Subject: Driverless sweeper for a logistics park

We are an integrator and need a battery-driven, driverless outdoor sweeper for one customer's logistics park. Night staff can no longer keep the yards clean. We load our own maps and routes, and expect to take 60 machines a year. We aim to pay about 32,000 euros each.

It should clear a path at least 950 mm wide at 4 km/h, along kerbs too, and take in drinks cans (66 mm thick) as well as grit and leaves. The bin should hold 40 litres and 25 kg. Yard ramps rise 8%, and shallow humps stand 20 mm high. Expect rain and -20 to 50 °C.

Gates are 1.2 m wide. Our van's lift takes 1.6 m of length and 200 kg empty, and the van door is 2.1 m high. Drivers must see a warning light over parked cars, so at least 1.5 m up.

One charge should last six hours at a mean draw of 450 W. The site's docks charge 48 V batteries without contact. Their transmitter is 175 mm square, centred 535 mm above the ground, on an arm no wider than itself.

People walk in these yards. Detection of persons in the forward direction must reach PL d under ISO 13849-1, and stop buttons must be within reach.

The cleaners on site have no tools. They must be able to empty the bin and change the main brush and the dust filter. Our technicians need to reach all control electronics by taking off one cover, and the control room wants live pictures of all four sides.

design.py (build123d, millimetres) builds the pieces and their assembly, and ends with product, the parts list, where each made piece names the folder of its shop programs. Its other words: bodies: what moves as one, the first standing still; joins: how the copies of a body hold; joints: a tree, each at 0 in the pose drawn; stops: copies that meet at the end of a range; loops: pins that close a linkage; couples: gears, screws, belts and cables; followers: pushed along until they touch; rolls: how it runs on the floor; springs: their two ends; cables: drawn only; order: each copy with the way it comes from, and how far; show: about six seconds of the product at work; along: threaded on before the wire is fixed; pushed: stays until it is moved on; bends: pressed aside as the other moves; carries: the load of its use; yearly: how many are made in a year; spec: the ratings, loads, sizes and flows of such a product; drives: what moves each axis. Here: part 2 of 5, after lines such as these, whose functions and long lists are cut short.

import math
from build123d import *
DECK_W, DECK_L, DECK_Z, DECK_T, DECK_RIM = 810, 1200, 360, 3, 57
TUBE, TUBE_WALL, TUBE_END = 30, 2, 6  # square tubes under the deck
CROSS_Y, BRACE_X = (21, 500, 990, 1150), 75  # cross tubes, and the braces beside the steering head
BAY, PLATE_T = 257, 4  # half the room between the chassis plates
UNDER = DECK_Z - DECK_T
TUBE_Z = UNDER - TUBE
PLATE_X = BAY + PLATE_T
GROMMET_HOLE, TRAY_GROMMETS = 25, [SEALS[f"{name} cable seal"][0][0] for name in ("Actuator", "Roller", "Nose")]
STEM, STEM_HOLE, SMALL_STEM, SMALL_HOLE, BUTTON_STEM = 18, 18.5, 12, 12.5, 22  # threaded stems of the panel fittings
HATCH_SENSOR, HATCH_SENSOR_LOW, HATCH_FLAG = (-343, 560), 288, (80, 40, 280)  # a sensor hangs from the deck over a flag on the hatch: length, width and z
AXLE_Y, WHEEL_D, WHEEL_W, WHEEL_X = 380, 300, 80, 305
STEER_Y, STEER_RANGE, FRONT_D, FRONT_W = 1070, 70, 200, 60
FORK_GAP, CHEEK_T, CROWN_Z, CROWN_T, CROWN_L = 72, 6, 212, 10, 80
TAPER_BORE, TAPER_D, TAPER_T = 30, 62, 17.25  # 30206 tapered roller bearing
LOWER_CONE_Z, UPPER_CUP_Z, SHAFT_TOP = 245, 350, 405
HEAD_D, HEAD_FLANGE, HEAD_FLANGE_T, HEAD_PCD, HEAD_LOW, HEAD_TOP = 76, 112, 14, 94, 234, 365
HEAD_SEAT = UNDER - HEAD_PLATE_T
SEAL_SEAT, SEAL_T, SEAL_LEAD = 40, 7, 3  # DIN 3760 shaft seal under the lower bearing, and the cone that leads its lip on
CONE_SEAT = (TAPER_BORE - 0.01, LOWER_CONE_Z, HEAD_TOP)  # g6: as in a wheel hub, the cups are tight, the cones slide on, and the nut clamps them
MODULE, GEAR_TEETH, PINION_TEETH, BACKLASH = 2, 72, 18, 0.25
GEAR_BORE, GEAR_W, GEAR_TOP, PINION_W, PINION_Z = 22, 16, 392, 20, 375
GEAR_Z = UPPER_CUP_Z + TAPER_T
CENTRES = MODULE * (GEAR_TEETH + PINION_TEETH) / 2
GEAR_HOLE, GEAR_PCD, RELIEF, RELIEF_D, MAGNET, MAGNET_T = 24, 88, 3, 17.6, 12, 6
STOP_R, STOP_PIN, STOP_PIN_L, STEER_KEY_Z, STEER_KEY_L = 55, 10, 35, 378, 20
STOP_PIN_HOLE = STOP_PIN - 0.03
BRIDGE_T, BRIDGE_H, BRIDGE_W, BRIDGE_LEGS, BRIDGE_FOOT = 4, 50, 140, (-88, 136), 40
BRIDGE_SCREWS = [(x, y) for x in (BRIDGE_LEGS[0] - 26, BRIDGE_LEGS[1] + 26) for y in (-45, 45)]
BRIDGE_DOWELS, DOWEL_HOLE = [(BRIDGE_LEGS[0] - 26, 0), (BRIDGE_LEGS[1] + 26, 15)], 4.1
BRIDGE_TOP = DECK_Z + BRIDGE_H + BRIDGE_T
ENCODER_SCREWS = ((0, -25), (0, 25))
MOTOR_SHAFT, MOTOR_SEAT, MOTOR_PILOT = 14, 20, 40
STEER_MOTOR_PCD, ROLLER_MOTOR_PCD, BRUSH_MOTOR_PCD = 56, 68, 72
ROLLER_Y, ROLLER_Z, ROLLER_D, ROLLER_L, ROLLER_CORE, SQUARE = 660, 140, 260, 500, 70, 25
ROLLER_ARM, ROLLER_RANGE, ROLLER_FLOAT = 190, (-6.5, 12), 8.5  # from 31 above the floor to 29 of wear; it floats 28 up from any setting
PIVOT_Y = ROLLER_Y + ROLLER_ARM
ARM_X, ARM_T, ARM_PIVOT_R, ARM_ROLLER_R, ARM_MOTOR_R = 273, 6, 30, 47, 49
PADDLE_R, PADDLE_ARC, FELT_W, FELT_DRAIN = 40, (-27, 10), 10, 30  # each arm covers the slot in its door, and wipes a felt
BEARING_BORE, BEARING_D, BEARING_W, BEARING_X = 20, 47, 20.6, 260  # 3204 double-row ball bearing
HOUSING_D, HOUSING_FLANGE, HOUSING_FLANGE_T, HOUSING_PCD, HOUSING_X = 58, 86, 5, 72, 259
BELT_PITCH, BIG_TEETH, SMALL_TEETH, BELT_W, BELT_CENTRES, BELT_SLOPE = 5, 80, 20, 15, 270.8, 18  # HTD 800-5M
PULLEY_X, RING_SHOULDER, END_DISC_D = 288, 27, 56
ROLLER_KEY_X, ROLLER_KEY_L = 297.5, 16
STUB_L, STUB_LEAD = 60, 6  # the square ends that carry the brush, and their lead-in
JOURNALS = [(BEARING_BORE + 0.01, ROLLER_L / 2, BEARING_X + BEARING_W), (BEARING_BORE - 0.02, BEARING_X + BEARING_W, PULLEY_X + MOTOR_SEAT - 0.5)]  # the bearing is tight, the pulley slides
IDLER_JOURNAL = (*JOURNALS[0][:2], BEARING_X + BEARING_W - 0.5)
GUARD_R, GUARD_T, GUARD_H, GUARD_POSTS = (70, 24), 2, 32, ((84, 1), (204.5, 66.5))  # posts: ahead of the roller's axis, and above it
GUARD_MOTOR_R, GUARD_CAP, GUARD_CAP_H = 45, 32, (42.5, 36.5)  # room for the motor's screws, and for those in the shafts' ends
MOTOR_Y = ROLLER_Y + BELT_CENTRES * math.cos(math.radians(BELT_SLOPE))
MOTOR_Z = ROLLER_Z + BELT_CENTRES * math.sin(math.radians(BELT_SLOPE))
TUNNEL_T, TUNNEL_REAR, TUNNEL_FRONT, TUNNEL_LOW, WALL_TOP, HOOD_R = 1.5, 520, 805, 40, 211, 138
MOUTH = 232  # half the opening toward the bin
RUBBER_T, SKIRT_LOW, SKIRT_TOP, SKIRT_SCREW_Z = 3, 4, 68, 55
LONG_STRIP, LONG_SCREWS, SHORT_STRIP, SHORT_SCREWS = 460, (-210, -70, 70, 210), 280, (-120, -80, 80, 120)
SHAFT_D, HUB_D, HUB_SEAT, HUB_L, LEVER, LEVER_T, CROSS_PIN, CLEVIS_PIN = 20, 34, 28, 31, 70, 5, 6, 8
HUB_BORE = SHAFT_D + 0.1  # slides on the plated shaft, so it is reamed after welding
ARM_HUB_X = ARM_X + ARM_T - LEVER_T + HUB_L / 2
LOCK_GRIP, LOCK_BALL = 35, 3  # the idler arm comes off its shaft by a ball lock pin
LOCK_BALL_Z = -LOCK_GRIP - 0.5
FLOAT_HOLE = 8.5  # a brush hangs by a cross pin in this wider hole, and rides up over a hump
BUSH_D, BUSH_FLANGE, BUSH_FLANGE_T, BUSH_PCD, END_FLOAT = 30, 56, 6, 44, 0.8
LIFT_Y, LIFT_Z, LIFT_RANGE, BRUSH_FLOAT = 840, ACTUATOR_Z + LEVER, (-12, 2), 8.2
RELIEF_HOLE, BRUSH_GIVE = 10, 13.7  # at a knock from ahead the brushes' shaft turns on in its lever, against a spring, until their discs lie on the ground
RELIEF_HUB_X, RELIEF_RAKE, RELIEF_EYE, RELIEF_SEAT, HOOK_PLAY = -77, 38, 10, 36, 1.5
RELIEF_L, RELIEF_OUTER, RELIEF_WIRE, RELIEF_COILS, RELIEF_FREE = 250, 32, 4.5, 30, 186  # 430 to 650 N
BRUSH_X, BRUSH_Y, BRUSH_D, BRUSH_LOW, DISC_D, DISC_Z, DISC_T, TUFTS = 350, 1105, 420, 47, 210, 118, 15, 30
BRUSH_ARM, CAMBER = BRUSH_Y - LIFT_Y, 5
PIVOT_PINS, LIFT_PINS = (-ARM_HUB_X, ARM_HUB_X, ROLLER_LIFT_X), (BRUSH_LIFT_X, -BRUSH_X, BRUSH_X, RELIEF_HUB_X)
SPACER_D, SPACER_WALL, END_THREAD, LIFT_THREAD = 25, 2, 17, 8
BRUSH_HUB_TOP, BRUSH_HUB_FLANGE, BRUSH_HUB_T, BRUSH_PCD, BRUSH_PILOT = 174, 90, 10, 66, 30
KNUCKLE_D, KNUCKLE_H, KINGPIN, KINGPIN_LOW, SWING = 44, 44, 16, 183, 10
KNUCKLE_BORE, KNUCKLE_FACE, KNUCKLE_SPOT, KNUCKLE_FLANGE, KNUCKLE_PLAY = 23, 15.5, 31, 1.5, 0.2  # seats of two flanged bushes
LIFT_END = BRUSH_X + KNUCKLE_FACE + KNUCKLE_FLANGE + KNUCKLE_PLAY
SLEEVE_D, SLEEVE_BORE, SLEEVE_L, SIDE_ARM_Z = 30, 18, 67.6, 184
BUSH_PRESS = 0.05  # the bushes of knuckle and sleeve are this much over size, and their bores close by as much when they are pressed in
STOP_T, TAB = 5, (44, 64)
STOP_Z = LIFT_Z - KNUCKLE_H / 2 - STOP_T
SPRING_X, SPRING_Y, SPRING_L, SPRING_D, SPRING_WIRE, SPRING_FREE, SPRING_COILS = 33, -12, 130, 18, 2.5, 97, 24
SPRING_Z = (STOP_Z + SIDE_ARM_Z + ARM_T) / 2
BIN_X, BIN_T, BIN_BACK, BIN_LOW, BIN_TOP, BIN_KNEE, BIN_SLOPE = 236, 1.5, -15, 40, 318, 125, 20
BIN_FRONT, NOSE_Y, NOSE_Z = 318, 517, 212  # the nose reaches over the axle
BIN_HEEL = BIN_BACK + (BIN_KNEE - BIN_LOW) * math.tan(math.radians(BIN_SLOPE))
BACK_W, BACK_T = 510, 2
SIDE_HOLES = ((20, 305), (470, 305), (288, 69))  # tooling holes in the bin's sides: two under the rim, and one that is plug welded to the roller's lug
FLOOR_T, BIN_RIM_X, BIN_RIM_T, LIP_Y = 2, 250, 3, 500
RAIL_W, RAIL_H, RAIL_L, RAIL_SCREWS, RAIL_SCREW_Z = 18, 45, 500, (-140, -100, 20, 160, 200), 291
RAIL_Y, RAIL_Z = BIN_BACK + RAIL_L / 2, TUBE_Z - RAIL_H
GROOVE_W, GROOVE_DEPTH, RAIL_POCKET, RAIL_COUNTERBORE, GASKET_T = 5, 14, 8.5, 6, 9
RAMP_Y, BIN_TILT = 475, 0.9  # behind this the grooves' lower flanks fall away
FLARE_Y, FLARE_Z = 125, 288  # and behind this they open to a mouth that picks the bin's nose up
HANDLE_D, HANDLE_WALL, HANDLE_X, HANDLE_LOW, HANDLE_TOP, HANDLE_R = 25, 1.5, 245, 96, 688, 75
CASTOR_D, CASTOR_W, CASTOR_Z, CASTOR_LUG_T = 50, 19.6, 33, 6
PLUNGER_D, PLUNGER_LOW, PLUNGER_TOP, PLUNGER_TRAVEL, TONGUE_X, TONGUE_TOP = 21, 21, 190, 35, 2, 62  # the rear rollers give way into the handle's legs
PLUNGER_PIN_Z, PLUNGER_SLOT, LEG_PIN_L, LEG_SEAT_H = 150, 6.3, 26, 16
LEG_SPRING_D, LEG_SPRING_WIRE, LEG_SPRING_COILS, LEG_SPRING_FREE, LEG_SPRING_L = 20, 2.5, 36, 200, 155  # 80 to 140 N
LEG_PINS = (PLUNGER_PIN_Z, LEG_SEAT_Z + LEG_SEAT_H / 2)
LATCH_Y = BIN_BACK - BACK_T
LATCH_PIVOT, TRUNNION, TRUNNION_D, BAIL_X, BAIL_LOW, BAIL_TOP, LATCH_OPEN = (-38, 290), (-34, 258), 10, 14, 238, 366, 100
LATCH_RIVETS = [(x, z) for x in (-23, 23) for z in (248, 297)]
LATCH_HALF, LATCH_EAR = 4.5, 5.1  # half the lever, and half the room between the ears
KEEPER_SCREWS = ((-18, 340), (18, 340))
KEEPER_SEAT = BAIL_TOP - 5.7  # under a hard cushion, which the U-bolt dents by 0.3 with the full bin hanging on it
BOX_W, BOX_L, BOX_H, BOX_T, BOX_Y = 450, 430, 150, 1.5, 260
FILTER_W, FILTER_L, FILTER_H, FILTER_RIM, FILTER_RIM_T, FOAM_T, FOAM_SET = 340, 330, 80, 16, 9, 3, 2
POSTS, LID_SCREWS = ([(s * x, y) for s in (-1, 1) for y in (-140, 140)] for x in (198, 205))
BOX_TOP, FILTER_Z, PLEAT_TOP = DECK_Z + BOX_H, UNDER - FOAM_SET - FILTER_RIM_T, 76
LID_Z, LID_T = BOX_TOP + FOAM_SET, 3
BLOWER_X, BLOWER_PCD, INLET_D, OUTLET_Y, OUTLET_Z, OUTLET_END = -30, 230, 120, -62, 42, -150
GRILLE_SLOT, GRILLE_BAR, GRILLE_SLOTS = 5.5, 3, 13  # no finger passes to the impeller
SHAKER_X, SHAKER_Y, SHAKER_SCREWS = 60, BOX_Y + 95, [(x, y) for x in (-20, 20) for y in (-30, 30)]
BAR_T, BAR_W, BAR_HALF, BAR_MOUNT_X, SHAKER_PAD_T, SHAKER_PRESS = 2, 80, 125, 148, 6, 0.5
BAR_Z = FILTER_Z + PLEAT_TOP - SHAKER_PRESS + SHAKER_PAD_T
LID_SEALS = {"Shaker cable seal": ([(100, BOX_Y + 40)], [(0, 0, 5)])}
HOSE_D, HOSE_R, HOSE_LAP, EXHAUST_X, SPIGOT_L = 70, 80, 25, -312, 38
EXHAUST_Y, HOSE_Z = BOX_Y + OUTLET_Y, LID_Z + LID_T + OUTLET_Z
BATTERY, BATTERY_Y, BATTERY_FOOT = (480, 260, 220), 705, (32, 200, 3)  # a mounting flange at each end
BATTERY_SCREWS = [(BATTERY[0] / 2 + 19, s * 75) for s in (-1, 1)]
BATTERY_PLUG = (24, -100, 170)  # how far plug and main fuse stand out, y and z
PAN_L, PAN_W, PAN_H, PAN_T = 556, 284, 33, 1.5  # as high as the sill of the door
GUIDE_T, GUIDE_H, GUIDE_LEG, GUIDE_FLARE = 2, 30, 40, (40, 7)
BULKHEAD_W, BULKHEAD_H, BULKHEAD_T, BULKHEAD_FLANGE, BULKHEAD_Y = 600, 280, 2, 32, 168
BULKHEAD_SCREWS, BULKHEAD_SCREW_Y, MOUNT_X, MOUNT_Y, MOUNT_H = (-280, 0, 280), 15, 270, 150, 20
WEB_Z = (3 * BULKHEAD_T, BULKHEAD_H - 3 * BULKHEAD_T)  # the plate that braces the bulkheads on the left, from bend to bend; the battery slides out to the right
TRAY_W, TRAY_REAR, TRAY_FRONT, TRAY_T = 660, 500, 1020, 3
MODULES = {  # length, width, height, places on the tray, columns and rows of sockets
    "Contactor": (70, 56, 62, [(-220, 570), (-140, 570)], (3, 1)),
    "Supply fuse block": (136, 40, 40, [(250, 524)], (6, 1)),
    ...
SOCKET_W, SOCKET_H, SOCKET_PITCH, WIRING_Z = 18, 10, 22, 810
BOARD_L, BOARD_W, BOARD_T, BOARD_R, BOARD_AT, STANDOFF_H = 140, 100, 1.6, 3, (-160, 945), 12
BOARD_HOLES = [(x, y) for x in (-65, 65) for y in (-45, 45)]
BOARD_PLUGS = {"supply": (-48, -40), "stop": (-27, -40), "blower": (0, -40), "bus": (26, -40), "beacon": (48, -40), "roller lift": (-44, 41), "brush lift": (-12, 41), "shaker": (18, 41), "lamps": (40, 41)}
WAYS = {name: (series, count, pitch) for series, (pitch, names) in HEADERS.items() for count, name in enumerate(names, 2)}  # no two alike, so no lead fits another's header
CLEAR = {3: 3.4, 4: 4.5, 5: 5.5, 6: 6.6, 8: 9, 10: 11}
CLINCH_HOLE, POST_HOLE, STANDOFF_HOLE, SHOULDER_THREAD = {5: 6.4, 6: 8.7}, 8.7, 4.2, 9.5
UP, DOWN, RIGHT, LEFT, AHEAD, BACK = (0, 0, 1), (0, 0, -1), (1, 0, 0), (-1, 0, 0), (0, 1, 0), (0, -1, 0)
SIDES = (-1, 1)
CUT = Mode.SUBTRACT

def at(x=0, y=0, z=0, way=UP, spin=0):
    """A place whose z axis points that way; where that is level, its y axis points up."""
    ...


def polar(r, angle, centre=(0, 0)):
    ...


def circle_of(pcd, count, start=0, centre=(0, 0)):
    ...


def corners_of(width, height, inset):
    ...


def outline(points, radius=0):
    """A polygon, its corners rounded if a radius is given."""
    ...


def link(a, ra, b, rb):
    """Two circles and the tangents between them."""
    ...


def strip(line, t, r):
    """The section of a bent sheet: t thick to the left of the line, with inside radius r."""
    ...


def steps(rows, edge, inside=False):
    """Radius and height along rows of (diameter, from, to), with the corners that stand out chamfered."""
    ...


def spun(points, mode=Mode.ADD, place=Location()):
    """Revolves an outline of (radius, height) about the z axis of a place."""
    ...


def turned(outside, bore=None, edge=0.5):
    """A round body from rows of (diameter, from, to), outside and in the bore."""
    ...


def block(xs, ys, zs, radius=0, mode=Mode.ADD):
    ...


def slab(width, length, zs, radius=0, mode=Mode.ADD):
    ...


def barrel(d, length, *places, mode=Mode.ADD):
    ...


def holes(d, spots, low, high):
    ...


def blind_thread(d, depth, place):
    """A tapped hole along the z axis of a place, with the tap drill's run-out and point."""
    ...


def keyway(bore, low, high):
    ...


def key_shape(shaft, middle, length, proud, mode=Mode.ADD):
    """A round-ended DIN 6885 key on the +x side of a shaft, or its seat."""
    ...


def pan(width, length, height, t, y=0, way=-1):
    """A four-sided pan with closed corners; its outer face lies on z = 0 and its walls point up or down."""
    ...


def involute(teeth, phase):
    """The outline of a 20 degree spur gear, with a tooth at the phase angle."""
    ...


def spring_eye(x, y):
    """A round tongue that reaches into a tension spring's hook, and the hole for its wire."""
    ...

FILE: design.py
def make_fork_cheek():
    top = CROWN_Z + CROWN_T - FRONT_D / 2
    with BuildPart() as cheek:
        extrude(outline([(-12, -20), (12, -20), (22, -8), (CROWN_L / 2, top - 25), (CROWN_L / 2, top), (-CROWN_L / 2, top), (-CROWN_L / 2, top - 25), (-22, -8)], 3), CHEEK_T, UP)
        holes(12.4, [(0, 0)], 0, CHEEK_T)
    return cheek.part


def make_steering_shaft():
    """Its heights are those above the floor. Seats for two 30206 cones, the gear and an M20 x 1.5 nut."""
    top, relief = CROWN_Z + CROWN_T, GEAR_TOP - 2
    with BuildPart() as shaft:
        turned([(TAPER_BORE, CROWN_Z + 1, top), (SEAL_SEAT, top, LOWER_CONE_Z), CONE_SEAT, (GEAR_BORE - 0.02, HEAD_TOP, relief), (20, relief, SHAFT_TOP)])
        spun([((SEAL_SEAT - SEAL_LEAD) / 2, LOWER_CONE_Z), (SEAL_SEAT / 2, LOWER_CONE_Z - SEAL_LEAD), (SEAL_SEAT / 2 + 1, LOWER_CONE_Z)], CUT)
        spun([(RELIEF_D / 2, relief), (10, relief), (10, relief + RELIEF), (RELIEF_D / 2, relief + RELIEF)], CUT)
        key_shape(GEAR_BORE, STEER_KEY_Z, STEER_KEY_L, 2, CUT)
        holes(MAGNET + 0.1, [(0, 0)], SHAFT_TOP - MAGNET_T, SHAFT_TOP)
    return shaft.part


def make_head_tube():
    """Its heights are those above the floor. Seats for two 30206 cups and the shaft seal."""
    low_seat, tight = LOWER_CONE_Z + TAPER_T, TAPER_D - 0.06
    with BuildPart() as head:
        turned([(HEAD_D, HEAD_LOW, HEAD_SEAT - HEAD_FLANGE_T), (HEAD_FLANGE, HEAD_SEAT - HEAD_FLANGE_T, HEAD_SEAT), (HEAD_D, HEAD_SEAT, HEAD_TOP)],
               [(tight, HEAD_LOW, low_seat), (54, low_seat, UPPER_CUP_Z), (tight, UPPER_CUP_Z, HEAD_TOP)])
        holes(8, circle_of(HEAD_PCD, 4, 45), HEAD_SEAT - HEAD_FLANGE_T, HEAD_SEAT)
    return head.part


def make_bearing_cone():
    with BuildPart() as cone:
        spun([(TAPER_BORE / 2, 0), (20, 0), (28, 2), (28, 3.25), (24.32, 16), (TAPER_BORE / 2, 16)])
    return cone.part


def make_bearing_cup():
    with BuildPart() as cup:
        spun([(28.03, 3.25), (TAPER_D / 2, 3.25), (TAPER_D / 2, TAPER_T), (24, TAPER_T)])
    return cup.part


def make_steering_gear():
    top = GEAR_TOP - GEAR_Z
    with BuildPart() as gear:
        extrude(Pos(0, 0, top - GEAR_W) * involute(GEAR_TEETH, 180 / GEAR_TEETH), GEAR_W, UP)
        barrel(40, top)
        spun([(0, 0), *steps([(GEAR_BORE, 0, top)], 0.5, True), (0, top)], CUT)
        keyway(GEAR_BORE, 0, top)
        holes(GEAR_HOLE, circle_of(GEAR_PCD, 5), 0, top)
        holes(STOP_PIN_HOLE, [(-STOP_R, 0)], 0, top)
    return gear.part


def make_steering_pinion():
    with BuildPart() as pinion:
        extrude(involute(PINION_TEETH, 0), PINION_W, UP)
        spun([(0, 0), *steps([(MOTOR_SHAFT, 0, PINION_W)], 0.5, True), (0, PINION_W)], CUT)
        keyway(MOTOR_SHAFT, 0, PINION_W)
    return pinion.part


def make_steering_bridge():
    """Covers the gears, carries motor and encoder, and stops the gear's pin at the ends of a slot."""
    left, right = BRIDGE_LEGS
    top = BRIDGE_H + BRIDGE_T
    with BuildPart() as bridge:
        line = [(left - BRIDGE_FOOT, 0), (left, 0), (left, BRIDGE_H), (right, BRIDGE_H), (right, 0), (right + BRIDGE_FOOT, 0)]
        extrude(Plane.XZ * strip(line, BRIDGE_T, BRIDGE_T), BRIDGE_W / 2, both=True)
        with BuildSketch(Plane.XY.offset(BRIDGE_H)):
            SlotArc(CenterArc((0, 0), STOP_R, 180 - STEER_RANGE - 1, 2 * STEER_RANGE + 2, mode=Mode.PRIVATE), STOP_PIN + 1)
        extrude(amount=BRIDGE_T, mode=CUT)
        holes(18.3, [(0, 0)], BRIDGE_H, top)
        holes(4, ENCODER_SCREWS, BRIDGE_H, top)
        holes(MOTOR_PILOT + 0.2, [(CENTRES, 0)], BRIDGE_H, top)
        holes(CLEAR[5], circle_of(STEER_MOTOR_PCD, 4, 45, (CENTRES, 0)), BRIDGE_H, top)
        holes(CLEAR[6], BRIDGE_SCREWS, 0, BRIDGE_T)
        holes(DOWEL_HOLE, BRIDGE_DOWELS, 0, BRIDGE_T)
    return bridge.part


def make_encoder():
    with BuildPart() as encoder:
        turned([(18, SHAFT_TOP + 1.5 - BRIDGE_TOP, 0), (38, 0, 24), (12, 24, 34)])
        slab(20, 62, (0, 4), 6)
        holes(CLEAR[4], ENCODER_SCREWS, 0, 4)
    return encoder.part


def motor_face(pcd, screw):
    """Pilot, shaft bore and tapped holes of a motor whose face lies on z = 0 and whose shaft points down."""
    barrel(MOTOR_PILOT, 3, at(way=DOWN))
    holes(17.1, [(0, 0)], -3, 35)
    holes(screw, circle_of(pcd, 4, 45), 0, 12)


def make_steering_motor():
    with BuildPart() as motor:
        turned([(68, 0, 62), (60, 62, 150), (18, 150, 162)], edge=1.5)
        motor_face(STEER_MOTOR_PCD, 5)
    return motor.part


def make_roller_motor():
    with BuildPart() as motor:
        turned([(86, 0, 14), (82, 14, 128), (86, 128, 146), (20, 146, 158)], edge=1.5)
        motor_face(ROLLER_MOTOR_PCD, 6)
    return motor.part


def make_brush_motor():
    with BuildPart() as motor:
        slab(80, 80, (0, 45), 12)
        turned([(74, 45, 104)], edge=3)
        barrel(16, 48, at(0, 0, 85, BACK))  # plug
        motor_face(BRUSH_MOTOR_PCD, 5)
    return motor.part


def make_motor_shaft(shoulder):
    """A motor's keyed output, tapped M6 at its end."""
    end = 0.5 - shoulder - MOTOR_SEAT
    with BuildPart() as shaft:
        turned([(MOTOR_SHAFT - 0.02, end, -shoulder), (17, -shoulder, 34.9)], edge=0.3)
        key_shape(MOTOR_SHAFT, -shoulder - MOTOR_SEAT / 2, 16, 0)
        holes(6, [(0, 0)], end, end + 14)
    return shaft.part


# Cross shafts and actuators


def cross_shaft(end, pins):
    with BuildPart() as shaft:
        barrel(SHAFT_D, 2 * end, at(z=-end))
        barrel(CROSS_PIN, SHAFT_D, *[at(-SHAFT_D / 2, 0, z, RIGHT) for z in pins], mode=CUT)
    return shaft.part


def make_roller_pivot_shaft():
    return cross_shaft(ARM_HUB_X + HUB_L / 2, PIVOT_PINS)


def make_brush_lift_shaft():
    with BuildPart() as shaft:
        add(cross_shaft(LIFT_END, LIFT_PINS))
        for end in (at(z=-LIFT_END), at(z=LIFT_END, way=DOWN)):
            blind_thread(6, LIFT_THREAD, end)
    return shaft.part


def make_pivot_bush():
    length = ARM_X - END_FLOAT - BAY
    with BuildPart() as bush:
        turned([(BUSH_FLANGE, -BUSH_FLANGE_T, 0), (BUSH_D, 0, length)], [(SHAFT_D + 0.2, -BUSH_FLANGE_T, length)])
        holes(CLEAR[4], circle_of(BUSH_PCD, 3, 30), -BUSH_FLANGE_T, 0)
    return bush.part


def make_hub(pin_hole=CROSS_PIN):
    """Levers and arms are welded against its shoulders."""
    end, shoulder = HUB_L / 2, HUB_L / 2 - LEVER_T
    with BuildPart() as hub:
        turned([(HUB_SEAT, -end, -shoulder), (HUB_D, -shoulder, shoulder), (HUB_SEAT, shoulder, end)], [(HUB_BORE, -end, end)])
        barrel(pin_hole, HUB_D, at(-HUB_D / 2, way=RIGHT), mode=CUT)
    return hub.part


def make_float_hub():
    """Turns on the roller's pivot shaft, greased, and lifts it by its cross pin."""
    return make_hub(FLOAT_HOLE)


def make_relief_hub():
    """Turns on the brushes' lift shaft, greased; the relief spring holds the shaft's cross pin against the side of its hole."""
    return make_hub(RELIEF_HOLE)


def make_lift_lever():
    with BuildPart() as lever:
        extrude(link((0, 0), 24, (0, LEVER), 12), LEVER_T, UP)
        holes(HUB_SEAT + 0.2, [(0, 0)], 0, LEVER_T)
        holes(CLEVIS_PIN + 0.2, [(0, LEVER)], 0, LEVER_T)
    return lever.part


def make_spring_lever():
    """Raked forward, past the actuator's pin, so that it stands square to the relief spring when a brush gives way."""
    with BuildPart() as lever:
        extrude(link((0, 0), 24, (RELIEF_RAKE - RELIEF_EYE, -LEVER), RELIEF_EYE - 1), LEVER_T, UP)
        block((RELIEF_RAKE - 2 * RELIEF_EYE, RELIEF_RAKE), (-LEVER - RELIEF_SEAT / 2, RELIEF_SEAT / 2 - LEVER), (0, LEVER_T), 2)
        holes(HUB_SEAT + 0.2, [(0, 0)], 0, LEVER_T)
        spring_eye(RELIEF_RAKE - HOOK_PLAY, -LEVER)
    return lever.part


def make_relief_spring():
    # Its hooks, which go through lever and anchor, aren't drawn
    with BuildPart() as spring:
        turned([(RELIEF_OUTER, 0, RELIEF_L)], [(RELIEF_OUTER - 2 * RELIEF_WIRE, 0, RELIEF_L)], edge=0)
    return spring.part


def make_lock_pin():
    """Its two balls stand behind the hub, and sink when the button is pressed."""
    with BuildPart() as pin:
        turned([(CROSS_PIN - 0.04, -LOCK_GRIP - 7, 0), (12, 0, 14), (18, 14, 20), (5, 20, 25)])
        barrel(LOCK_BALL, CROSS_PIN, at(-CROSS_PIN / 2, 0, LOCK_BALL_Z, RIGHT), mode=CUT)
    return pin.part


def make_lock_ball():
    with BuildPart() as ball:
        Sphere(LOCK_BALL / 2)
    return ball.part


def make_shaft_spacer():
    with BuildPart() as spacer:
        barrel(SPACER_D, BRUSH_X - KNUCKLE_FACE - KNUCKLE_FLANGE - ARM_X)
        holes(SPACER_D - 2 * SPACER_WALL, [(0, 0)], 0, BRUSH_X)
    return spacer.part


def make_actuator():
    """Its rear eye lies on the origin, and its rod runs out along z."""
    with BuildPart() as case:
        block((-10, 10), (-10, 10), (-10, 16))
        block((-20, 20), (-21, 59), (16, 62), 17)
        barrel(32, 205 - 62, at(z=62))
        barrel(36, 85, at(0, 39, 62))
        barrel(12, 95, at(0, 39, 62))  # plug
        holes(20.1, [(0, 0)], 70, 205)
        barrel(CLEVIS_PIN + 0.1, 20, at(-10, way=RIGHT), mode=CUT)
    return case.part


def make_actuator_rod():
    with BuildPart() as rod:
        turned([(20, -160, 10)], edge=1)
        barrel(CLEVIS_PIN + 0.1, 20, at(-10, way=RIGHT), mode=CUT)
    return rod.part


def make_clevis_pin():
    with BuildPart() as pin:
        turned([(CLEVIS_PIN, -HUB_L - 4, -HUB_L - 1.05), (6, -HUB_L - 1.05, -HUB_L - 0.3), (CLEVIS_PIN, -HUB_L - 0.3, 0), (14, 0, 3)], edge=0.1)
    return pin.part


def make_e_clip():
    with BuildPart() as clip:
        turned([(12, 0, 0.7)], [(6, 0, 0.7)], edge=0)
        block((0, 7), (-2.6, 2.6), (0, 0.7), mode=CUT)
    return clip.part


# Roller


def roller_arm(pivot_r):
    """An arm from the pivot at the origin, with a paddle that covers the door's slot at every working height."""
    high, low = PADDLE_ARC
    extrude(link((0, 0), pivot_r, (-ROLLER_ARM, 0), ARM_ROLLER_R), ARM_T, UP)
    with BuildSketch(mode=Mode.PRIVATE) as paddle:
        SlotArc(CenterArc((0, 0), ROLLER_ARM, 180 + high, low - high, mode=Mode.PRIVATE), 2 * PADDLE_R)
    extrude(paddle.sketch, ARM_T, UP)


def roller_arm_holes():
    holes(HUB_SEAT + 0.2, [(0, 0)], 0, ARM_T)
    holes(HOUSING_D + 0.2, [(-ROLLER_ARM, 0)], 0, ARM_T)
    holes(6, circle_of(HOUSING_PCD, 3, 0, (-ROLLER_ARM, 0)), 0, ARM_T)


def make_idler_arm():
    with BuildPart() as arm:
        roller_arm(26)
        roller_arm_holes()
    return arm.part


def make_drive_arm():
    """Carries the motor in slots that set the belt's tension, and is the closed back of the belt's guard."""
    motor = (MOTOR_Y - PIVOT_Y, MOTOR_Z - ROLLER_Z)
    with BuildPart() as arm:
        roller_arm(28)
        extrude(link((-ROLLER_ARM, 0), GUARD_R[0], motor, GUARD_R[1]), ARM_T, UP)
        extrude(link((0, 0), ARM_PIVOT_R, motor, ARM_MOTOR_R), ARM_T, UP)
        roller_arm_holes()
        holes(5, [(y - ROLLER_ARM, z) for y, z in GUARD_POSTS], 0, ARM_T)
        with BuildSketch():
            with Locations(motor):
                SlotCenterToCenter(5, MOTOR_PILOT + 0.4, rotation=BELT_SLOPE)
            with Locations(*circle_of(ROLLER_MOTOR_PCD, 4, 45, motor)):
                SlotCenterToCenter(5, CLEAR[6], rotation=BELT_SLOPE)
        extrude(amount=ARM_T, mode=CUT)
    return arm.part


def make_bearing_housing():
    """M7 seat for a 3204 bearing, which is pressed in to the shoulder; z = 0 is the face that lies on the arm."""
    face = ARM_X + ARM_T
    mouth, floor = HOUSING_X - face, BEARING_X + BEARING_W - face
    with BuildPart() as housing:
        turned([(HOUSING_D, mouth, 0), (HOUSING_FLANGE, 0, HOUSING_FLANGE_T)], [(BEARING_D - 0.015, mouth, floor), (41, floor, HOUSING_FLANGE_T)])
        holes(CLEAR[6], circle_of(HOUSING_PCD, 3), 0, HOUSING_FLANGE_T)
    return housing.part


def ball_track(gap):
    return [(28.6 + gap, 0, 3 - gap / 2), (36 + gap, 3 - gap / 2, BEARING_W - 3 + gap / 2), (28.6 + gap, BEARING_W - 3 + gap / 2, BEARING_W)]


def make_inner_ring():
    with BuildPart() as ring:
        turned(ball_track(0), [(BEARING_BORE, 0, BEARING_W)], edge=0)
    return ring.part


def make_outer_ring():
    with BuildPart() as ring:
        turned([(BEARING_D, 0, BEARING_W)], ball_track(0.1), edge=0)
    return ring.part


def roller_stub(journals):
    """A square end that slides into the brush's core, with a cone to lead it in; z counts from the roller's middle."""
    tip, corners = ROLLER_L / 2 - STUB_L, SQUARE / math.sqrt(2)
    with BuildPart() as stub:
        slab(SQUARE, SQUARE, (tip, ROLLER_L / 2))
        spun([(corners - STUB_LEAD, tip), (corners + 1, tip), (corners + 1, tip + STUB_LEAD + 1)], CUT)
        turned([(SQUARE - 2, tip + STUB_LEAD, ROLLER_L / 2), *journals])
        blind_thread(8, END_THREAD, at(z=journals[-1][2], way=DOWN))
    return stub.part


def make_idler_stub():
    return roller_stub([IDLER_JOURNAL])


def make_drive_stub():
    with BuildPart() as stub:
        add(roller_stub(JOURNALS))
        key_shape(BEARING_BORE, ROLLER_KEY_X, ROLLER_KEY_L, 2, CUT)
    return stub.part


def make_roller_brush():
    """A core that slides on the two square stubs, with eight rows of tufts."""
    r, tufts = ROLLER_D / 2, 10
    with BuildPart() as brush:
        barrel(ROLLER_CORE, ROLLER_L - 0.6, at(z=0.3 - ROLLER_L / 2))
        slab(SQUARE + 0.3, SQUARE + 0.3, (-ROLLER_L, ROLLER_L), mode=CUT)
        tuft = outline([(ROLLER_CORE / 2 - 3, -4), (r - 0.5, -9), (r, 0), (r - 0.5, 9), (ROLLER_CORE / 2 - 3, 4)])  # a bundle of bristles as one solid
        rows = [at(z=2 - ROLLER_L / 2 + ROLLER_L / tufts * k, spin=22.5 + 45 * row) * tuft.face() for row in range(8) for k in range(tufts)]
        extrude(Sketch(rows), ROLLER_L / tufts - 4, UP)
    return brush.part


def make_roller_end_disc():
    """Keeps the brush in place and string off the bearing, whose inner ring it stops; it passes through the door's slot."""
    length = BEARING_X - ROLLER_L / 2
    with BuildPart() as disc:
        turned([(END_DISC_D, 0, 5), (RING_SHOULDER, 5, length)], [(BEARING_BORE + 0.1, 0, length)])
    return disc.part


def make_pulley_spacer():
    length = PULLEY_X - BEARING_X - BEARING_W
    with BuildPart() as spacer:
        turned([(RING_SHOULDER, 0, length)], [(BEARING_BORE + 0.2, 0, length)])
    return spacer.part


def pulley_radius(teeth):
    return teeth * BELT_PITCH / math.pi / 2 - 0.57


def make_pulley(teeth, bore):
    """An HTD 5M stock pulley; the small one has flanges, the large one a relieved web."""
    r = pulley_radius(teeth)
    with BuildPart() as pulley:
        barrel(2 * r, MOTOR_SEAT)
        holes(3.1, circle_of(2 * r - 1.2, teeth), 0, MOTOR_SEAT)
        if teeth == SMALL_TEETH:
            barrel(2 * r + 6, 1.5, at(), at(z=MOTOR_SEAT - 1.5))
        else:
            holes(28, circle_of(74, 6), 0, MOTOR_SEAT)
        holes(bore, [(0, 0)], 0, MOTOR_SEAT)
        keyway(bore, 0, MOTOR_SEAT)
    return pulley.part


def make_belt():
    big, small = pulley_radius(BIG_TEETH), pulley_radius(SMALL_TEETH)
    with BuildPart() as belt:
        extrude(link((0, 0), big + 1.7, (BELT_CENTRES, 0), small + 1.7), BELT_W, UP)
        extrude(link((0, 0), big, (BELT_CENTRES, 0), small), BELT_W, UP, mode=CUT)
    return belt.part


def make_belt_guard():
    """Stands all round on the drive arm, whose face is z = 0, and shuts the belt in."""
    (big, small), motor, ceiling = GUARD_R, polar(BELT_CENTRES, BELT_SLOPE), GUARD_H - GUARD_T
    with BuildPart() as guard:
        extrude(link((0, 0), big, motor, small), GUARD_H, UP)
        barrel(2 * GUARD_MOTOR_R, GUARD_H, at(*motor))
        chamfer(guard.edges().group_by(Axis.Z)[-1], 1.5)
        extrude(link((0, 0), big - GUARD_T, motor, small - GUARD_T), ceiling, UP, mode=CUT)
        holes(2 * (GUARD_MOTOR_R - GUARD_T), [motor], 0, ceiling)
        for end, height in zip(((0, 0), motor), GUARD_CAP_H):
            barrel(GUARD_CAP, height - ceiling, at(*end, ceiling))
            holes(GUARD_CAP - 2 * GUARD_T, [end], ceiling, height - 1.5)
        barrel(12, ceiling, *[at(x, y) for x, y in GUARD_POSTS])
        holes(CLEAR[5], GUARD_POSTS, 0, GUARD_H)
    return guard.part


# Side brushes


def make_knuckle():
    """Turns on the lift shaft, which crosses it aslant at the origin, and hangs on its cross pin; the side arm swings on its shank."""
    neck, end, slant = -KNUCKLE_H / 2, KINGPIN_LOW - LIFT_Z, Rot(0, -CAMBER, 0)
    with BuildPart() as knuckle:
        turned([(KINGPIN - 0.08, end, neck - STOP_T), (24, neck - STOP_T, neck), (KNUCKLE_D, neck, -neck)])
        barrel(KNUCKLE_BORE, KNUCKLE_D, slant * at(-KNUCKLE_D / 2, way=RIGHT), mode=CUT)
        barrel(KNUCKLE_SPOT, 10, *[slant * at(s * KNUCKLE_FACE, way=(s, 0, 0)) for s in SIDES], mode=CUT)
        barrel(FLOAT_HOLE, KNUCKLE_D, at(0, -KNUCKLE_D / 2, 0, AHEAD), mode=CUT)
        blind_thread(8, END_THREAD, at(z=end))
    return knuckle.part


def make_knuckle_bush():
    with BuildPart() as bush:
        turned([(30, -KNUCKLE_FLANGE, 0), (KNUCKLE_BORE + BUSH_PRESS, 0, 9.5)], [(SHAFT_D + 0.08 + BUSH_PRESS, -KNUCKLE_FLANGE, 9.5)], edge=0)
    return bush.part

def make_stop_plate():
    """The rib's tab meets the two sides of its window at the ends of the swing."""
    turn = lambda x, y: tuple(Vector(x, y).rotate(Axis.Z, SWING))[:2]
    near, far, half = TAB[0] - 2, TAB[1] + 2, STOP_T / 2
    with BuildPart() as plate:
        extrude(link((0, 0), 25, (-6, 54), 20), STOP_T, UP)
        block((0, SPRING_X + 14), (SPRING_Y - 12, SPRING_Y + 12), (0, STOP_T), 4)
        holes(24.2, [(0, 0)], 0, STOP_T)
        extrude(outline([(half, near), (half, far), turn(-half, far), turn(-half, near)]), STOP_T, UP, mode=CUT)
    return plate.part


def make_spring_lug():
    eye = STOP_Z - SPRING_Z
    with BuildPart() as lug:
        extrude(outline([(-10, -eye), (10, -eye), (10, 6), (7, 9), (-7, 9), (-10, 6)]), STOP_T, UP)
        holes(6.5, [(0, 0)], 0, STOP_T)
    return lug.part


def make_arm_spring():
    # Its hooks, which go through the two lugs, aren't drawn
    with BuildPart() as spring:
        turned([(SPRING_D, 0, SPRING_L)], [(SPRING_D - 2 * SPRING_WIRE, 0, SPRING_L)], edge=0)
    return spring.part


def make_arm_sleeve():
    with BuildPart() as sleeve:
        turned([(SLEEVE_D, 0, SLEEVE_L)], [(SLEEVE_BORE, 0, SLEEVE_L)])
    return sleeve.part


def make_swing_bush():
    with BuildPart() as bush:
        turned([(24, -1, 0), (SLEEVE_BORE + BUSH_PRESS, 0, 16)], [(KINGPIN + BUSH_PRESS, -1, 16)], edge=0)
    return bush.part


def make_side_arm():
    with BuildPart() as arm:
        extrude(outline([(-23, -21), (21, -21), (21, 30), (47, 105), (47, BRUSH_ARM + 44), (-44, BRUSH_ARM + 44), (-44, BRUSH_ARM - 44), (-6, BRUSH_ARM - 100), (-6, 65), (-23, 22)], 14), ARM_T, UP)
        holes(SLEEVE_D + 0.2, [(0, 0)], 0, ARM_T)
        holes(MOTOR_PILOT + 0.2, [(0, BRUSH_ARM)], 0, ARM_T)
        holes(CLEAR[5], circle_of(BRUSH_MOTOR_PCD, 4, 45, (0, BRUSH_ARM)), 0, ARM_T)
    return arm.part


def make_arm_rib():
    foot = SIDE_ARM_Z + ARM_T
    ridge, tab, start, end = STOP_Z - 3 - foot, STOP_Z + STOP_T + 2 - foot, SLEEVE_D / 2, BRUSH_ARM - 50
    with BuildPart() as rib:
        extrude(outline([(start, 0), (end, 0), (end, 6), (TAB[1], ridge), (TAB[1], tab), (TAB[0], tab), (TAB[0], ridge), (start, ridge)]), STOP_T, UP)
    return rib.part


def make_brush_hub():
    """z = 0 is the face that the brush is screwed to."""
    top = BRUSH_HUB_TOP - DISC_Z - DISC_T
    with BuildPart() as hub:
        turned([(BRUSH_PILOT, -5, 0), (BRUSH_HUB_FLANGE, 0, BRUSH_HUB_T), (34, BRUSH_HUB_T, top)], [(22, -5, top - MOTOR_SEAT), (MOTOR_SHAFT, top - MOTOR_SEAT, top)])
        keyway(MOTOR_SHAFT, top - MOTOR_SEAT, top)
        holes(6, circle_of(BRUSH_PCD, 3, 60), 0, BRUSH_HUB_T)
    return hub.part


def make_side_brush():
    low, r = BRUSH_LOW - DISC_Z, BRUSH_D / 2
    tuft = Plane.XZ * outline([(70, 2), (DISC_D / 2 - 3, DISC_T - 2), (r, low + 2), (r - 2, low), (r - 45, low)])  # a bundle of bristles as one solid
    with BuildPart() as brush:
        turned([(DISC_D, 0, DISC_T)], [(BRUSH_PILOT + 0.3, 0, DISC_T)], edge=2)
        with PolarLocations(0, TUFTS):
            add(revolve(tuft, Axis.Z, 330 / TUFTS, mode=Mode.PRIVATE))
        holes(CLEAR[6], circle_of(BRUSH_PCD, 3, 60), 0, DISC_T)
    return brush.part


# Bin. Its sheets are drawn from the floor under the deck's rear edge.


def make_bin_back():
    with BuildPart() as back:
        line = [polar(2, BIN_SLOPE - 90, (BIN_HEEL, BIN_LOW)), (BIN_BACK, BIN_KNEE), (BIN_BACK, BIN_TOP + 6)]
        extrude(Plane.YZ * strip(line, BACK_T, BACK_T), BACK_W / 2, both=True)
        barrel(4.2, BACK_T, *[at(x, BIN_BACK, z, BACK) for x, z in LATCH_RIVETS], mode=CUT)
    return back.part


def make_bin_floor():
    with BuildPart() as floor:
        line = [(BIN_HEEL, BIN_LOW), (BIN_FRONT, BIN_LOW), (BIN_FRONT, NOSE_Z), (NOSE_Y, NOSE_Z)]
        extrude(Plane.YZ * strip(line, FLOOR_T, FLOOR_T), BIN_X - BIN_T, both=True)
        holes(CLEAR[5], [(x, LIP_Y) for x in LONG_SCREWS], NOSE_Z, NOSE_Z + FLOOR_T)
    return floor.part


def make_bin_side():
    with BuildPart() as side:
        extrude(outline([(BIN_BACK, BIN_TOP), (BIN_BACK, BIN_KNEE), (BIN_HEEL, BIN_LOW), (BIN_FRONT, BIN_LOW), (BIN_FRONT, NOSE_Z), (NOSE_Y, NOSE_Z), (NOSE_Y, BIN_TOP)], 2.5), BIN_T, UP)
        holes(CLEAR[5], SIDE_HOLES, 0, BIN_T)
    return side.part


def make_bin_rim():
    """Runs in the rails' grooves, and is the face that the gasket seals on; its nose is bent down to lead in under the gasket."""
    knee = (NOSE_Y + 5, 0)
    with BuildPart() as rim:
        extrude(outline([(-BIN_RIM_X, BIN_BACK), (BIN_RIM_X, BIN_BACK), (BIN_RIM_X, NOSE_Y - 15), (BIN_X + 1, NOSE_Y), (-BIN_X - 1, NOSE_Y), (-BIN_RIM_X, NOSE_Y - 15)]), BIN_RIM_T, UP)
        extrude(Plane.YZ * strip([(NOSE_Y - 1, 0), knee, polar(20, -20, knee)], BIN_RIM_T, BIN_RIM_T + 1), MOUTH - 3, both=True)
        block((25 - BIN_X, BIN_X - 25), (BIN_BACK + 55, NOSE_Y - 35), (0, BIN_RIM_T), 15, CUT)
    return rim.part


def make_bin_lip():
    with BuildPart() as lip:
        block((1 - MOUTH, MOUTH - 1), (-12, TUNNEL_REAR + 7 - LIP_Y), (0, RUBBER_T), 2)
        holes(CLEAR[5], [(x, 0) for x in LONG_SCREWS], 0, RUBBER_T)
    return lip.part


def make_left_bin_rail():
    """Lies with its back on z = 0; y is the height above the floor. The groove widens to the rear, where the unlatched bin sinks off its gasket."""
    end, knee, flare, spots = RAIL_L / 2, RAMP_Y - RAIL_Y, FLARE_Y - RAIL_Y, [(x, RAIL_SCREW_Z) for x in RAIL_SCREWS]
    fall, roof = (knee - flare) * math.tan(math.radians(BIN_TILT)), BIN_TOP + GROOVE_W
    with BuildPart() as rail:
        block((-end, end), (RAIL_Z, TUBE_Z), (0, RAIL_W))
        extrude(Pos(0, 0, RAIL_W) * outline([(-end, FLARE_Z), (flare, BIN_TOP - fall), (knee, BIN_TOP), (end, BIN_TOP), (end, roof), (-end, roof)]), GROOVE_DEPTH, DOWN, mode=CUT)
        holes(CLEAR[4], spots, 0, RAIL_W)
        holes(RAIL_POCKET, spots, RAIL_W - RAIL_COUNTERBORE, RAIL_W)
    return rail.part


def make_right_bin_rail():
    with BuildPart() as rail:
        add(mirror(make_left_bin_rail(), Plane.YZ, mode=Mode.PRIVATE))
    return rail.part


def make_bin_gasket():
    """Soft semi-closed EPDM foam, about 5 kPa; the latch lifts the bin's rim a third of the way into it."""
    with BuildPart() as gasket:
        block((-BIN_X - 2, BIN_X + 2), (CROSS_Y[0] - 12, CROSS_Y[1] + 12), (0, GASKET_T), 4)
        block((10 - BIN_X, BIN_X - 10), (CROSS_Y[0] + 12, CROSS_Y[1] - 12), (0, GASKET_T), 4, CUT)
    return gasket.part


def make_handle():
    with BuildPart() as handle:
        with BuildLine():
            FilletPolyline((-HANDLE_X, HANDLE_LOW), (-HANDLE_X, HANDLE_TOP), (HANDLE_X, HANDLE_TOP), (HANDLE_X, HANDLE_LOW), radius=HANDLE_R)
        with BuildSketch(Plane((-HANDLE_X, HANDLE_LOW, 0), z_dir=AHEAD)):
            Circle(HANDLE_D / 2)
            Circle(HANDLE_D / 2 - HANDLE_WALL, mode=CUT)
        sweep()
        barrel(CROSS_PIN, HANDLE_D, *[at(s * HANDLE_X - HANDLE_D / 2, z, 0, RIGHT) for s in SIDES for z in LEG_PINS], mode=CUT)
    return handle.part


def make_roller_plunger():
    """Slides in a leg of the handle as far as its slot lets it; its heights are those above the floor."""
    with BuildPart() as plunger:
        barrel(PLUNGER_D, PLUNGER_TOP - PLUNGER_LOW, at(z=PLUNGER_LOW))
        block((-PLUNGER_D, TONGUE_X), (-PLUNGER_D, PLUNGER_D), (PLUNGER_LOW, TONGUE_TOP), mode=CUT)
        with BuildSketch(Plane.YZ):
            with Locations((0, PLUNGER_PIN_Z - PLUNGER_TRAVEL / 2)):
                SlotOverall(PLUNGER_TRAVEL + CROSS_PIN, PLUNGER_SLOT, rotation=90)
        extrude(amount=PLUNGER_D, both=True, mode=CUT)
        barrel(6, PLUNGER_D, at(0, 0, CASTOR_Z, RIGHT), mode=CUT)
    return plunger.part


def make_spring_seat():
    with BuildPart() as seat:
        barrel(PLUNGER_D, LEG_SEAT_H)
        barrel(CROSS_PIN, PLUNGER_D, at(-PLUNGER_D / 2, 0, LEG_SEAT_H / 2, RIGHT), mode=CUT)
    return seat.part


def make_plunger_spring():
    with BuildPart() as spring:
        turned([(LEG_SPRING_D, 0, LEG_SPRING_L)], [(LEG_SPRING_D - 2 * LEG_SPRING_WIRE, 0, LEG_SPRING_L)], edge=0)
    return spring.part


def make_roller_lug():
    """Welded on the bin's side; a front roller stands at its origin."""
    with BuildPart() as lug:
        extrude(link((0, 0), 12, (BIN_FRONT - AXLE_Y - 30, 24), 24), CASTOR_LUG_T, UP)
        holes(6, [(0, 0)], 0, CASTOR_LUG_T)
    return lug.part


def make_bin_roller():
    with BuildPart() as roller:
        turned([(CASTOR_D, 0, CASTOR_W)], [(8.2, 0, CASTOR_W)], edge=1.5)
    return roller.part


def make_shoulder_screw(length):
    with BuildPart() as screw:
        turned([(6, -length - SHOULDER_THREAD, -length), (7.98, -length, 0), (13, 0, 5.5)], edge=0.2)
        hexagon(4, 2.5, 5.5, CUT)
    return screw.part


def make_bin_sensor():
    with BuildPart() as sensor:
        turned([(STEM, BIN_X + 5 - PLATE_X, 0), (24, 0, 32)], edge=1)
    return sensor.part


def make_hatch_sensor():
    with BuildPart() as sensor:
        turned([(STEM, HATCH_SENSOR_LOW - DECK_Z, 0), (24, 0, 32)], edge=1)
    return sensor.part


def make_latch_base():
    """The pieces of the toggle latch are drawn across the bin's back: x to the right, y forward, z above the floor."""
    with BuildPart() as base:
        extrude(Plane.XZ.offset(-LATCH_Y) * outline([(-29, 241), (29, 241), (29, 304), (-29, 304)], 6), 3, BACK)
        for s in SIDES:
            extrude(Plane.YZ.offset(s * LATCH_EAR) * outline([(LATCH_Y - 1, 272), (LATCH_Y - 1, 302), (LATCH_PIVOT[0] - 7, 298), (LATCH_PIVOT[0] - 7, 282)]), 2.3, (s, 0, 0))
        barrel(6, 15, at(-7.5, *LATCH_PIVOT, RIGHT))
        barrel(4.2, 3, *[at(x, LATCH_Y, z, BACK) for x, z in LATCH_RIVETS], mode=CUT)
    return base.part


def make_latch_lever():
    with BuildPart() as lever:
        extrude(Plane.YZ * link(LATCH_PIVOT, 8, TRUNNION, 9), LATCH_HALF, both=True)
        extrude(Plane.YZ * link(TRUNNION, 8, (-46, 222), 5), LATCH_HALF, both=True)
        block((-4, 4), (LATCH_Y - 14, LATCH_Y - 3), (246, 254))  # heel: it lies on the base, past centre
        barrel(6.1, 20, at(-10, *LATCH_PIVOT, RIGHT), mode=CUT)
        barrel(TRUNNION_D + 0.1, 20, at(-10, *TRUNNION, RIGHT), mode=CUT)
    return lever.part


def make_latch_washer():
    """A wave washer on each side of the lever holds it open, and shut against a knock. It is drawn flat and 0.2 into the lever"""
    with BuildPart() as washer:
        turned([(12, LATCH_HALF - 0.2, LATCH_EAR)], [(6.1, LATCH_HALF - 0.2, LATCH_EAR)], edge=0)
    return washer.part


def make_latch_grip():
    with BuildPart() as grip:
        extrude(Plane.YZ * link((-44, 228), 8, (-72, 150), 7), 10, both=True)
        add(make_latch_lever(), mode=CUT)
    return grip.part


def make_latch_trunnion():
    """Turns in the lever. The U-bolt's legs go through its ends, where nuts above and below set their length."""
    (y, z), half = TRUNNION, TRUNNION_D / 2
    with BuildPart() as trunnion:
        barrel(TRUNNION_D, 2 * BAIL_X, at(-BAIL_X, y, z, RIGHT))
        for s in SIDES:
            block(sorted((s * (LATCH_HALF + 0.3), s * (BAIL_X + 6))), (y - 6, y + 6), (z - half - 0.5, z + half + 0.5), 2)
        holes(6.2, [(s * BAIL_X, y) for s in SIDES], z - TRUNNION_D, z + TRUNNION_D)
    return trunnion.part


def make_latch_bail():
    """An M6 U-bolt."""
    y = TRUNNION[0]
    with BuildPart() as bail:
        with BuildLine():
            FilletPolyline((-BAIL_X, y, BAIL_LOW), (-BAIL_X, y, BAIL_TOP), (BAIL_X, y, BAIL_TOP), (BAIL_X, y, BAIL_LOW), radius=6)
        with BuildSketch(Plane.XY.offset(BAIL_LOW)):
            with Locations((-BAIL_X, y)):
                Circle(3)
        sweep()
    return bail.part


def make_latch_keeper():
    """The slack U-bolt leans on its shoulders, clear above its lip."""
    y, seat = TRUNNION[0], KEEPER_SEAT
    with BuildPart() as keeper:
        extrude(Plane.XZ * outline([(-26, 331), (26, 331), (26, 352), (-26, 352)], 4), 3, BACK)
        extrude(Plane.YZ * outline([(-1, 334), (-1, 352), (y + 8, seat), (y - 3.2, seat), (y - 4, seat + 9), (y - 9, seat + 9), (y - 9, seat - 8)]), 7, both=True)
        barrel(6, 2 * BAIL_X + 8, at(-BAIL_X - 4, y + 6.5, seat - 5, RIGHT))
        barrel(CLEAR[5], 3, *[at(x, 0, z, BACK) for x, z in KEEPER_SCREWS], mode=CUT)
    return keeper.part


def make_keeper_cushion():
    with BuildPart() as cushion:
        block((-7, 7), (TRUNNION[0] - 3.2, TRUNNION[0] + 7), (KEEPER_SEAT, KEEPER_SEAT + RUBBER_T))
    return cushion.part


# Filter and blower


def make_filter_box():
    with BuildPart() as box:
        pan(BOX_W, BOX_L, BOX_H, BOX_T)
        slab(FILTER_W + 4, FILTER_L + 4, (-BOX_T, 0), 4, CUT)
        holes(CLINCH_HOLE[5], LID_SCREWS, -BOX_T, 0)
    return box.part


def make_filter():
    """A panel of 48 pleats, drawn in pairs; z = 0 is the underside of its rim."""
    pleats = 24
    step = (FILTER_W - 6) / pleats
    zigzag = [(3 - FILTER_W / 2 + step * k / 2, PLEAT_TOP - 55 * (k % 2)) for k in range(2 * pleats + 1)]
    with BuildPart() as panel:
        slab(FILTER_W + 2 * FILTER_RIM, FILTER_L + 2 * FILTER_RIM, (0, FILTER_RIM_T), 6)
        slab(FILTER_W, FILTER_L, (0, FILTER_H), 3)
        slab(FILTER_W - 8, FILTER_L - 8, (0, FILTER_H), mode=CUT)
        extrude(Plane.XZ * outline(zigzag + [(x, z - 6) for x, z in zigzag[::-1]]), FILTER_L / 2 - 3, both=True)
    return panel.part


def make_filter_frame():
    with BuildPart() as frame:
        slab(2 * POSTS[-1][0] + 28, FILTER_L + 2 * FILTER_RIM + 10, (0, LID_T), 12)
        slab(FILTER_W - 8, FILTER_L - 8, (0, LID_T), 6, CUT)
        holes(CLEAR[6], POSTS, 0, LID_T)
    return frame.part


def make_shaker_bar():
    """Hangs from the cover on two rubber mounts, carries the shaker, and lies with its pad across the pleats."""
    rise, end = LID_Z - MOUNT_H - BAR_T - BAR_Z, BAR_MOUNT_X + 17
    with BuildPart() as bar:
        line = [(-end, rise), (-BAR_HALF, rise), (-BAR_HALF, 0), (BAR_HALF, 0), (BAR_HALF, rise), (end, rise)]
        extrude(Plane.XZ * strip(line, BAR_T, BAR_T), BAR_W / 2, both=True)
        holes(CLEAR[5], [(SHAKER_X + x, y) for x, y in SHAKER_SCREWS], 0, BAR_T)
        holes(CLEAR[6], [(s * BAR_MOUNT_X, 0) for s in SIDES], rise, rise + BAR_T)
    return bar.part


def make_shaker_pad():
    with BuildPart() as pad:
        slab(2 * BAR_HALF - 10, BAR_W / 2, (0, SHAKER_PAD_T), 3)
    return pad.part


def make_filter_gasket():
    with BuildPart() as gasket:
        slab(FILTER_W + 2 * FILTER_RIM, FILTER_L + 2 * FILTER_RIM, (0, FOAM_T), 6)
        slab(FILTER_W + 6, FILTER_L + 6, (0, FOAM_T), 3, CUT)
    return gasket.part


def make_filter_cover():
    with BuildPart() as lid:
        slab(BOX_W - 6, BOX_L - 30, (0, LID_T), 12)
        with BuildSketch():  # the blower's inlet, a grille with a bar across its middle
            for k in range(GRILLE_SLOTS):
                x = (k - (GRILLE_SLOTS - 1) / 2) * (GRILLE_SLOT + GRILLE_BAR)
                length = round(math.sqrt(INLET_D**2 / 4 - x**2) - GRILLE_BAR / 2)
                with Locations(*[(BLOWER_X + x, s * (length + GRILLE_BAR) / 2) for s in SIDES]):
                    SlotOverall(length, GRILLE_SLOT, rotation=90)
        extrude(amount=LID_T, mode=CUT)
        holes(CLEAR[6], [(s * BAR_MOUNT_X, SHAKER_Y - BOX_Y) for s in SIDES], 0, LID_T)
        holes(CLEAR[5], LID_SCREWS + circle_of(BLOWER_PCD, 4, 0, (BLOWER_X, 0)), 0, LID_T)
        holes(GROMMET_HOLE, [(x, y - BOX_Y) for x, y in LID_SEALS["Shaker cable seal"][0]], 0, LID_T)
    return lid.part


def make_knob():
    with BuildPart() as knob:
        turned([(6, -12, 0), (14, 0, 10), (32, 10, 20)], edge=0.6)
        holes(10, circle_of(38, 6), 10, 20)
    return knob.part


def make_thumb_screw(length, neck=0):
    """M5, with a knurled head that lies flat or stands on a neck."""
    with BuildPart() as screw:
        turned([(5, -length, 0), *[(10, 0, neck)] * bool(neck), (20, neck, neck + 4)])
    return screw.part


def make_blower():
    outlet = at(0, OUTLET_Y, OUTLET_Z, LEFT)
    with BuildPart() as blower:
        turned([(210, 0, 84), (90, 84, 112), (16, 112, 122)], edge=4)
        barrel(HOSE_D, -OUTLET_END, outlet)
        barrel(26, 10, *[at(x, y) for x, y in circle_of(BLOWER_PCD, 4)])
        holes(5, circle_of(BLOWER_PCD, 4), 0, 10)
        holes(202, [(0, 0)], 3, 81)
        holes(INLET_D, [(0, 0)], 0, 3)
        holes(12.1, [(0, 0)], 81, 106)
        barrel(HOSE_D - 5, -OUTLET_END, outlet, mode=CUT)
    return blower.part


def make_impeller():
    """Turns clockwise seen from above, toward the outlet; its blades lean backward."""
    blade = outline([(50, 1), (76, 31), (77, 29), (51, -1)])
    with BuildPart() as impeller:
        turned([(168, 70, 73), (40, 73, 80), (12, 80, 105.9)], edge=0)
        extrude(Sketch([at(z=10, spin=40 * k) * blade.face() for k in range(9)]), 60, UP)
    return impeller.part


def make_shaker():
    with BuildPart() as shaker:
        slab(54, 76, (0, 10), 5)
        barrel(56, 116, at(0, -58, 36, AHEAD))
        slab(24, 30, (10, 74), 3)
        holes(5, SHAKER_SCREWS, 0, 10)
    return shaker.part


def make_exhaust_spigot():
    with BuildPart() as spigot:
        turned([(HOSE_D, 0, SPIGOT_L)], [(HOSE_D - 2 * TUBE_WALL, 0, SPIGOT_L)], edge=0)
    return spigot.part


def make_hose():
    reach, drop = BLOWER_X + OUTLET_END + HOSE_LAP - EXHAUST_X, HOSE_Z - UNDER - SPIGOT_L + HOSE_LAP
    with BuildPart() as hose:
        with BuildLine():
            FilletPolyline((0, 0, -drop), (0, 0, 0), (reach, 0, 0), radius=HOSE_R)
        with BuildSketch(Plane.XY.offset(-drop)):
            Circle(HOSE_D / 2 + 3)
            Circle(HOSE_D / 2, mode=CUT)
        sweep()
    return hose.part


def make_hose_clip():
    with BuildPart() as clip:
        barrel(HOSE_D + 7.4, 9)
        block((HOSE_D / 2, HOSE_D / 2 + 12), (-11, 11), (0, 9), 2)
        holes(HOSE_D + 5.8, [(0, 0)], 0, 9)
    return clip.part


# Battery and electronics


def make_battery():
    (length, width, height), (foot, foot_w, foot_t), (plug, plug_y, plug_z) = BATTERY, BATTERY_FOOT, BATTERY_PLUG
    with BuildPart() as battery:
        slab(length, width, (0, height), 8)
        slab(length + 2 * foot, foot_w, (0, foot_t), 12)
        holes(7, [(s * x, y) for s in SIDES for x, y in BATTERY_SCREWS], 0, foot_t)
        block((length / 2, length / 2 + plug), (plug_y - 22, plug_y + 42), (plug_z - 35, plug_z + 35))  # main fuse and plug
        slab(length + 76, 104, (plug_z - 6, plug_z + 6), 12)  # a handle at each end
        for s in SIDES:
            block(sorted((s * length / 2, s * (length / 2 + 28))), (-43, 43), (plug_z - 6, plug_z + 6), mode=CUT)
    return battery.part


def make_battery_tray():
    """A plinth, seam welded over the deck's opening; z = 0 is its top."""
    with BuildPart() as tray:
        pan(PAN_L, PAN_W, PAN_H, PAN_T)
        holes(CLINCH_HOLE[6], BATTERY_SCREWS, -PAN_T, 0)
    return tray.part


def make_battery_guide():
    """Leads the battery's far end home, and holds its flange down in a notch."""
    end, side, (run, spread), (_, foot_w, foot_t) = -BATTERY[0] / 2, BATTERY[1] / 2 + 0.5, GUIDE_FLARE, BATTERY_FOOT
    half = [(end, side), (end + GUIDE_LEG, side), (end + GUIDE_LEG + run, side + spread)]
    with BuildPart() as guide:
        extrude(strip([(x, -y) for x, y in half[::-1]] + half, GUIDE_T, GUIDE_T), GUIDE_H, UP)
        block((end - GUIDE_T, end), (-foot_w / 2 - 2, foot_w / 2 + 2), (0, foot_t + 0.4), mode=CUT)
    return guide.part


def make_bulkhead():
    """Its foot points to +y, away from the battery; its head carries two rubber mounts."""
    head = BULKHEAD_H - BULKHEAD_T
    with BuildPart() as bulkhead:
        line = [(-BULKHEAD_FLANGE, head), (0, head), (0, 0), (BULKHEAD_FLANGE, 0)]
        extrude(Plane.YZ * strip(line, BULKHEAD_T, BULKHEAD_T), BULKHEAD_W / 2, both=True)
        holes(CLEAR[5], [(x, BULKHEAD_SCREW_Y) for x in BULKHEAD_SCREWS], 0, BULKHEAD_T)
        holes(CLEAR[6], [(s * MOUNT_X, MOUNT_Y - BULKHEAD_Y) for s in SIDES], head, BULKHEAD_H)
    return bulkhead.part


def make_bulkhead_web():
    with BuildPart() as web:
        block((-BULKHEAD_Y, BULKHEAD_Y), WEB_Z, (0, BULKHEAD_T))
    return web.part


def make_rubber_mount():
    with BuildPart() as mount:
        turned([(25, 0, MOUNT_H)])
        holes(6, [(0, 0)], 0, 9)
        holes(6, [(0, 0)], MOUNT_H - 9, MOUNT_H)
    return mount.part


def module_screws(name):
    length, width = MODULES[name][:2]
    return corners_of(length, width, 10)[:: 1 if length >= 150 else 3]


def sockets(name):
    columns, rows = MODULES[name][4]
    return [((i - (columns - 1) / 2) * SOCKET_PITCH, (k - (rows - 1) / 2) * SOCKET_PITCH) for k in range(rows) for i in range(columns)]


MODULE_SCREWS = [(x + dx, y + dy) for name, size in MODULES.items() for x, y in size[3] for dx, dy in module_screws(name)]
MOUNTS = [(i * MOUNT_X, BATTERY_Y + k * MOUNT_Y) for k in SIDES for i in SIDES]
STANDOFFS = [(BOARD_AT[0] + x, BOARD_AT[1] + y) for x, y in BOARD_HOLES]


def make_electronics_tray():
    with BuildPart() as tray:
        line = [(TRAY_W / 2, -25), (TRAY_W / 2, 0), (-TRAY_W / 2, 0), (-TRAY_W / 2, -25)]
        extrude(Plane.XZ.offset(-TRAY_REAR) * strip(line, TRAY_T, TRAY_T + 1), TRAY_FRONT - TRAY_REAR, AHEAD)
        holes(CLEAR[4], MODULE_SCREWS, -TRAY_T, 0)
        holes(CLEAR[6], MOUNTS, -TRAY_T, 0)
        holes(STANDOFF_HOLE, STANDOFFS, -TRAY_T, 0)
        holes(GROMMET_HOLE, TRAY_GROMMETS, -TRAY_T, 0)
    return tray.part


def make_module(name, fins=0):
    """A bought electronic unit: its case, cooling fins, a keyed socket for each cable, and tapped holes underneath."""
    length, width, height = MODULES[name][:3]
    with BuildPart() as module:
        slab(length, width, (0, height), 3)
        for k in range(fins):
            x = (k - (fins - 1) / 2) * (length - 12) / fins
            block((x - 3.5, x + 3.5), (sockets(name)[-1][1] + 12, width), (height - 12, height), mode=CUT)
        with Locations(*[(x, y, height + SOCKET_H / 2) for x, y in sockets(name)]):
            Box(SOCKET_W, SOCKET_W, SOCKET_H)
        holes(4, module_screws(name), 0, 8)
    return module.part


def first_pin(name):
    (x, y), (_, count, pitch) = BOARD_PLUGS[name], WAYS[name]
    return x - (count - 1) * pitch / 2, y
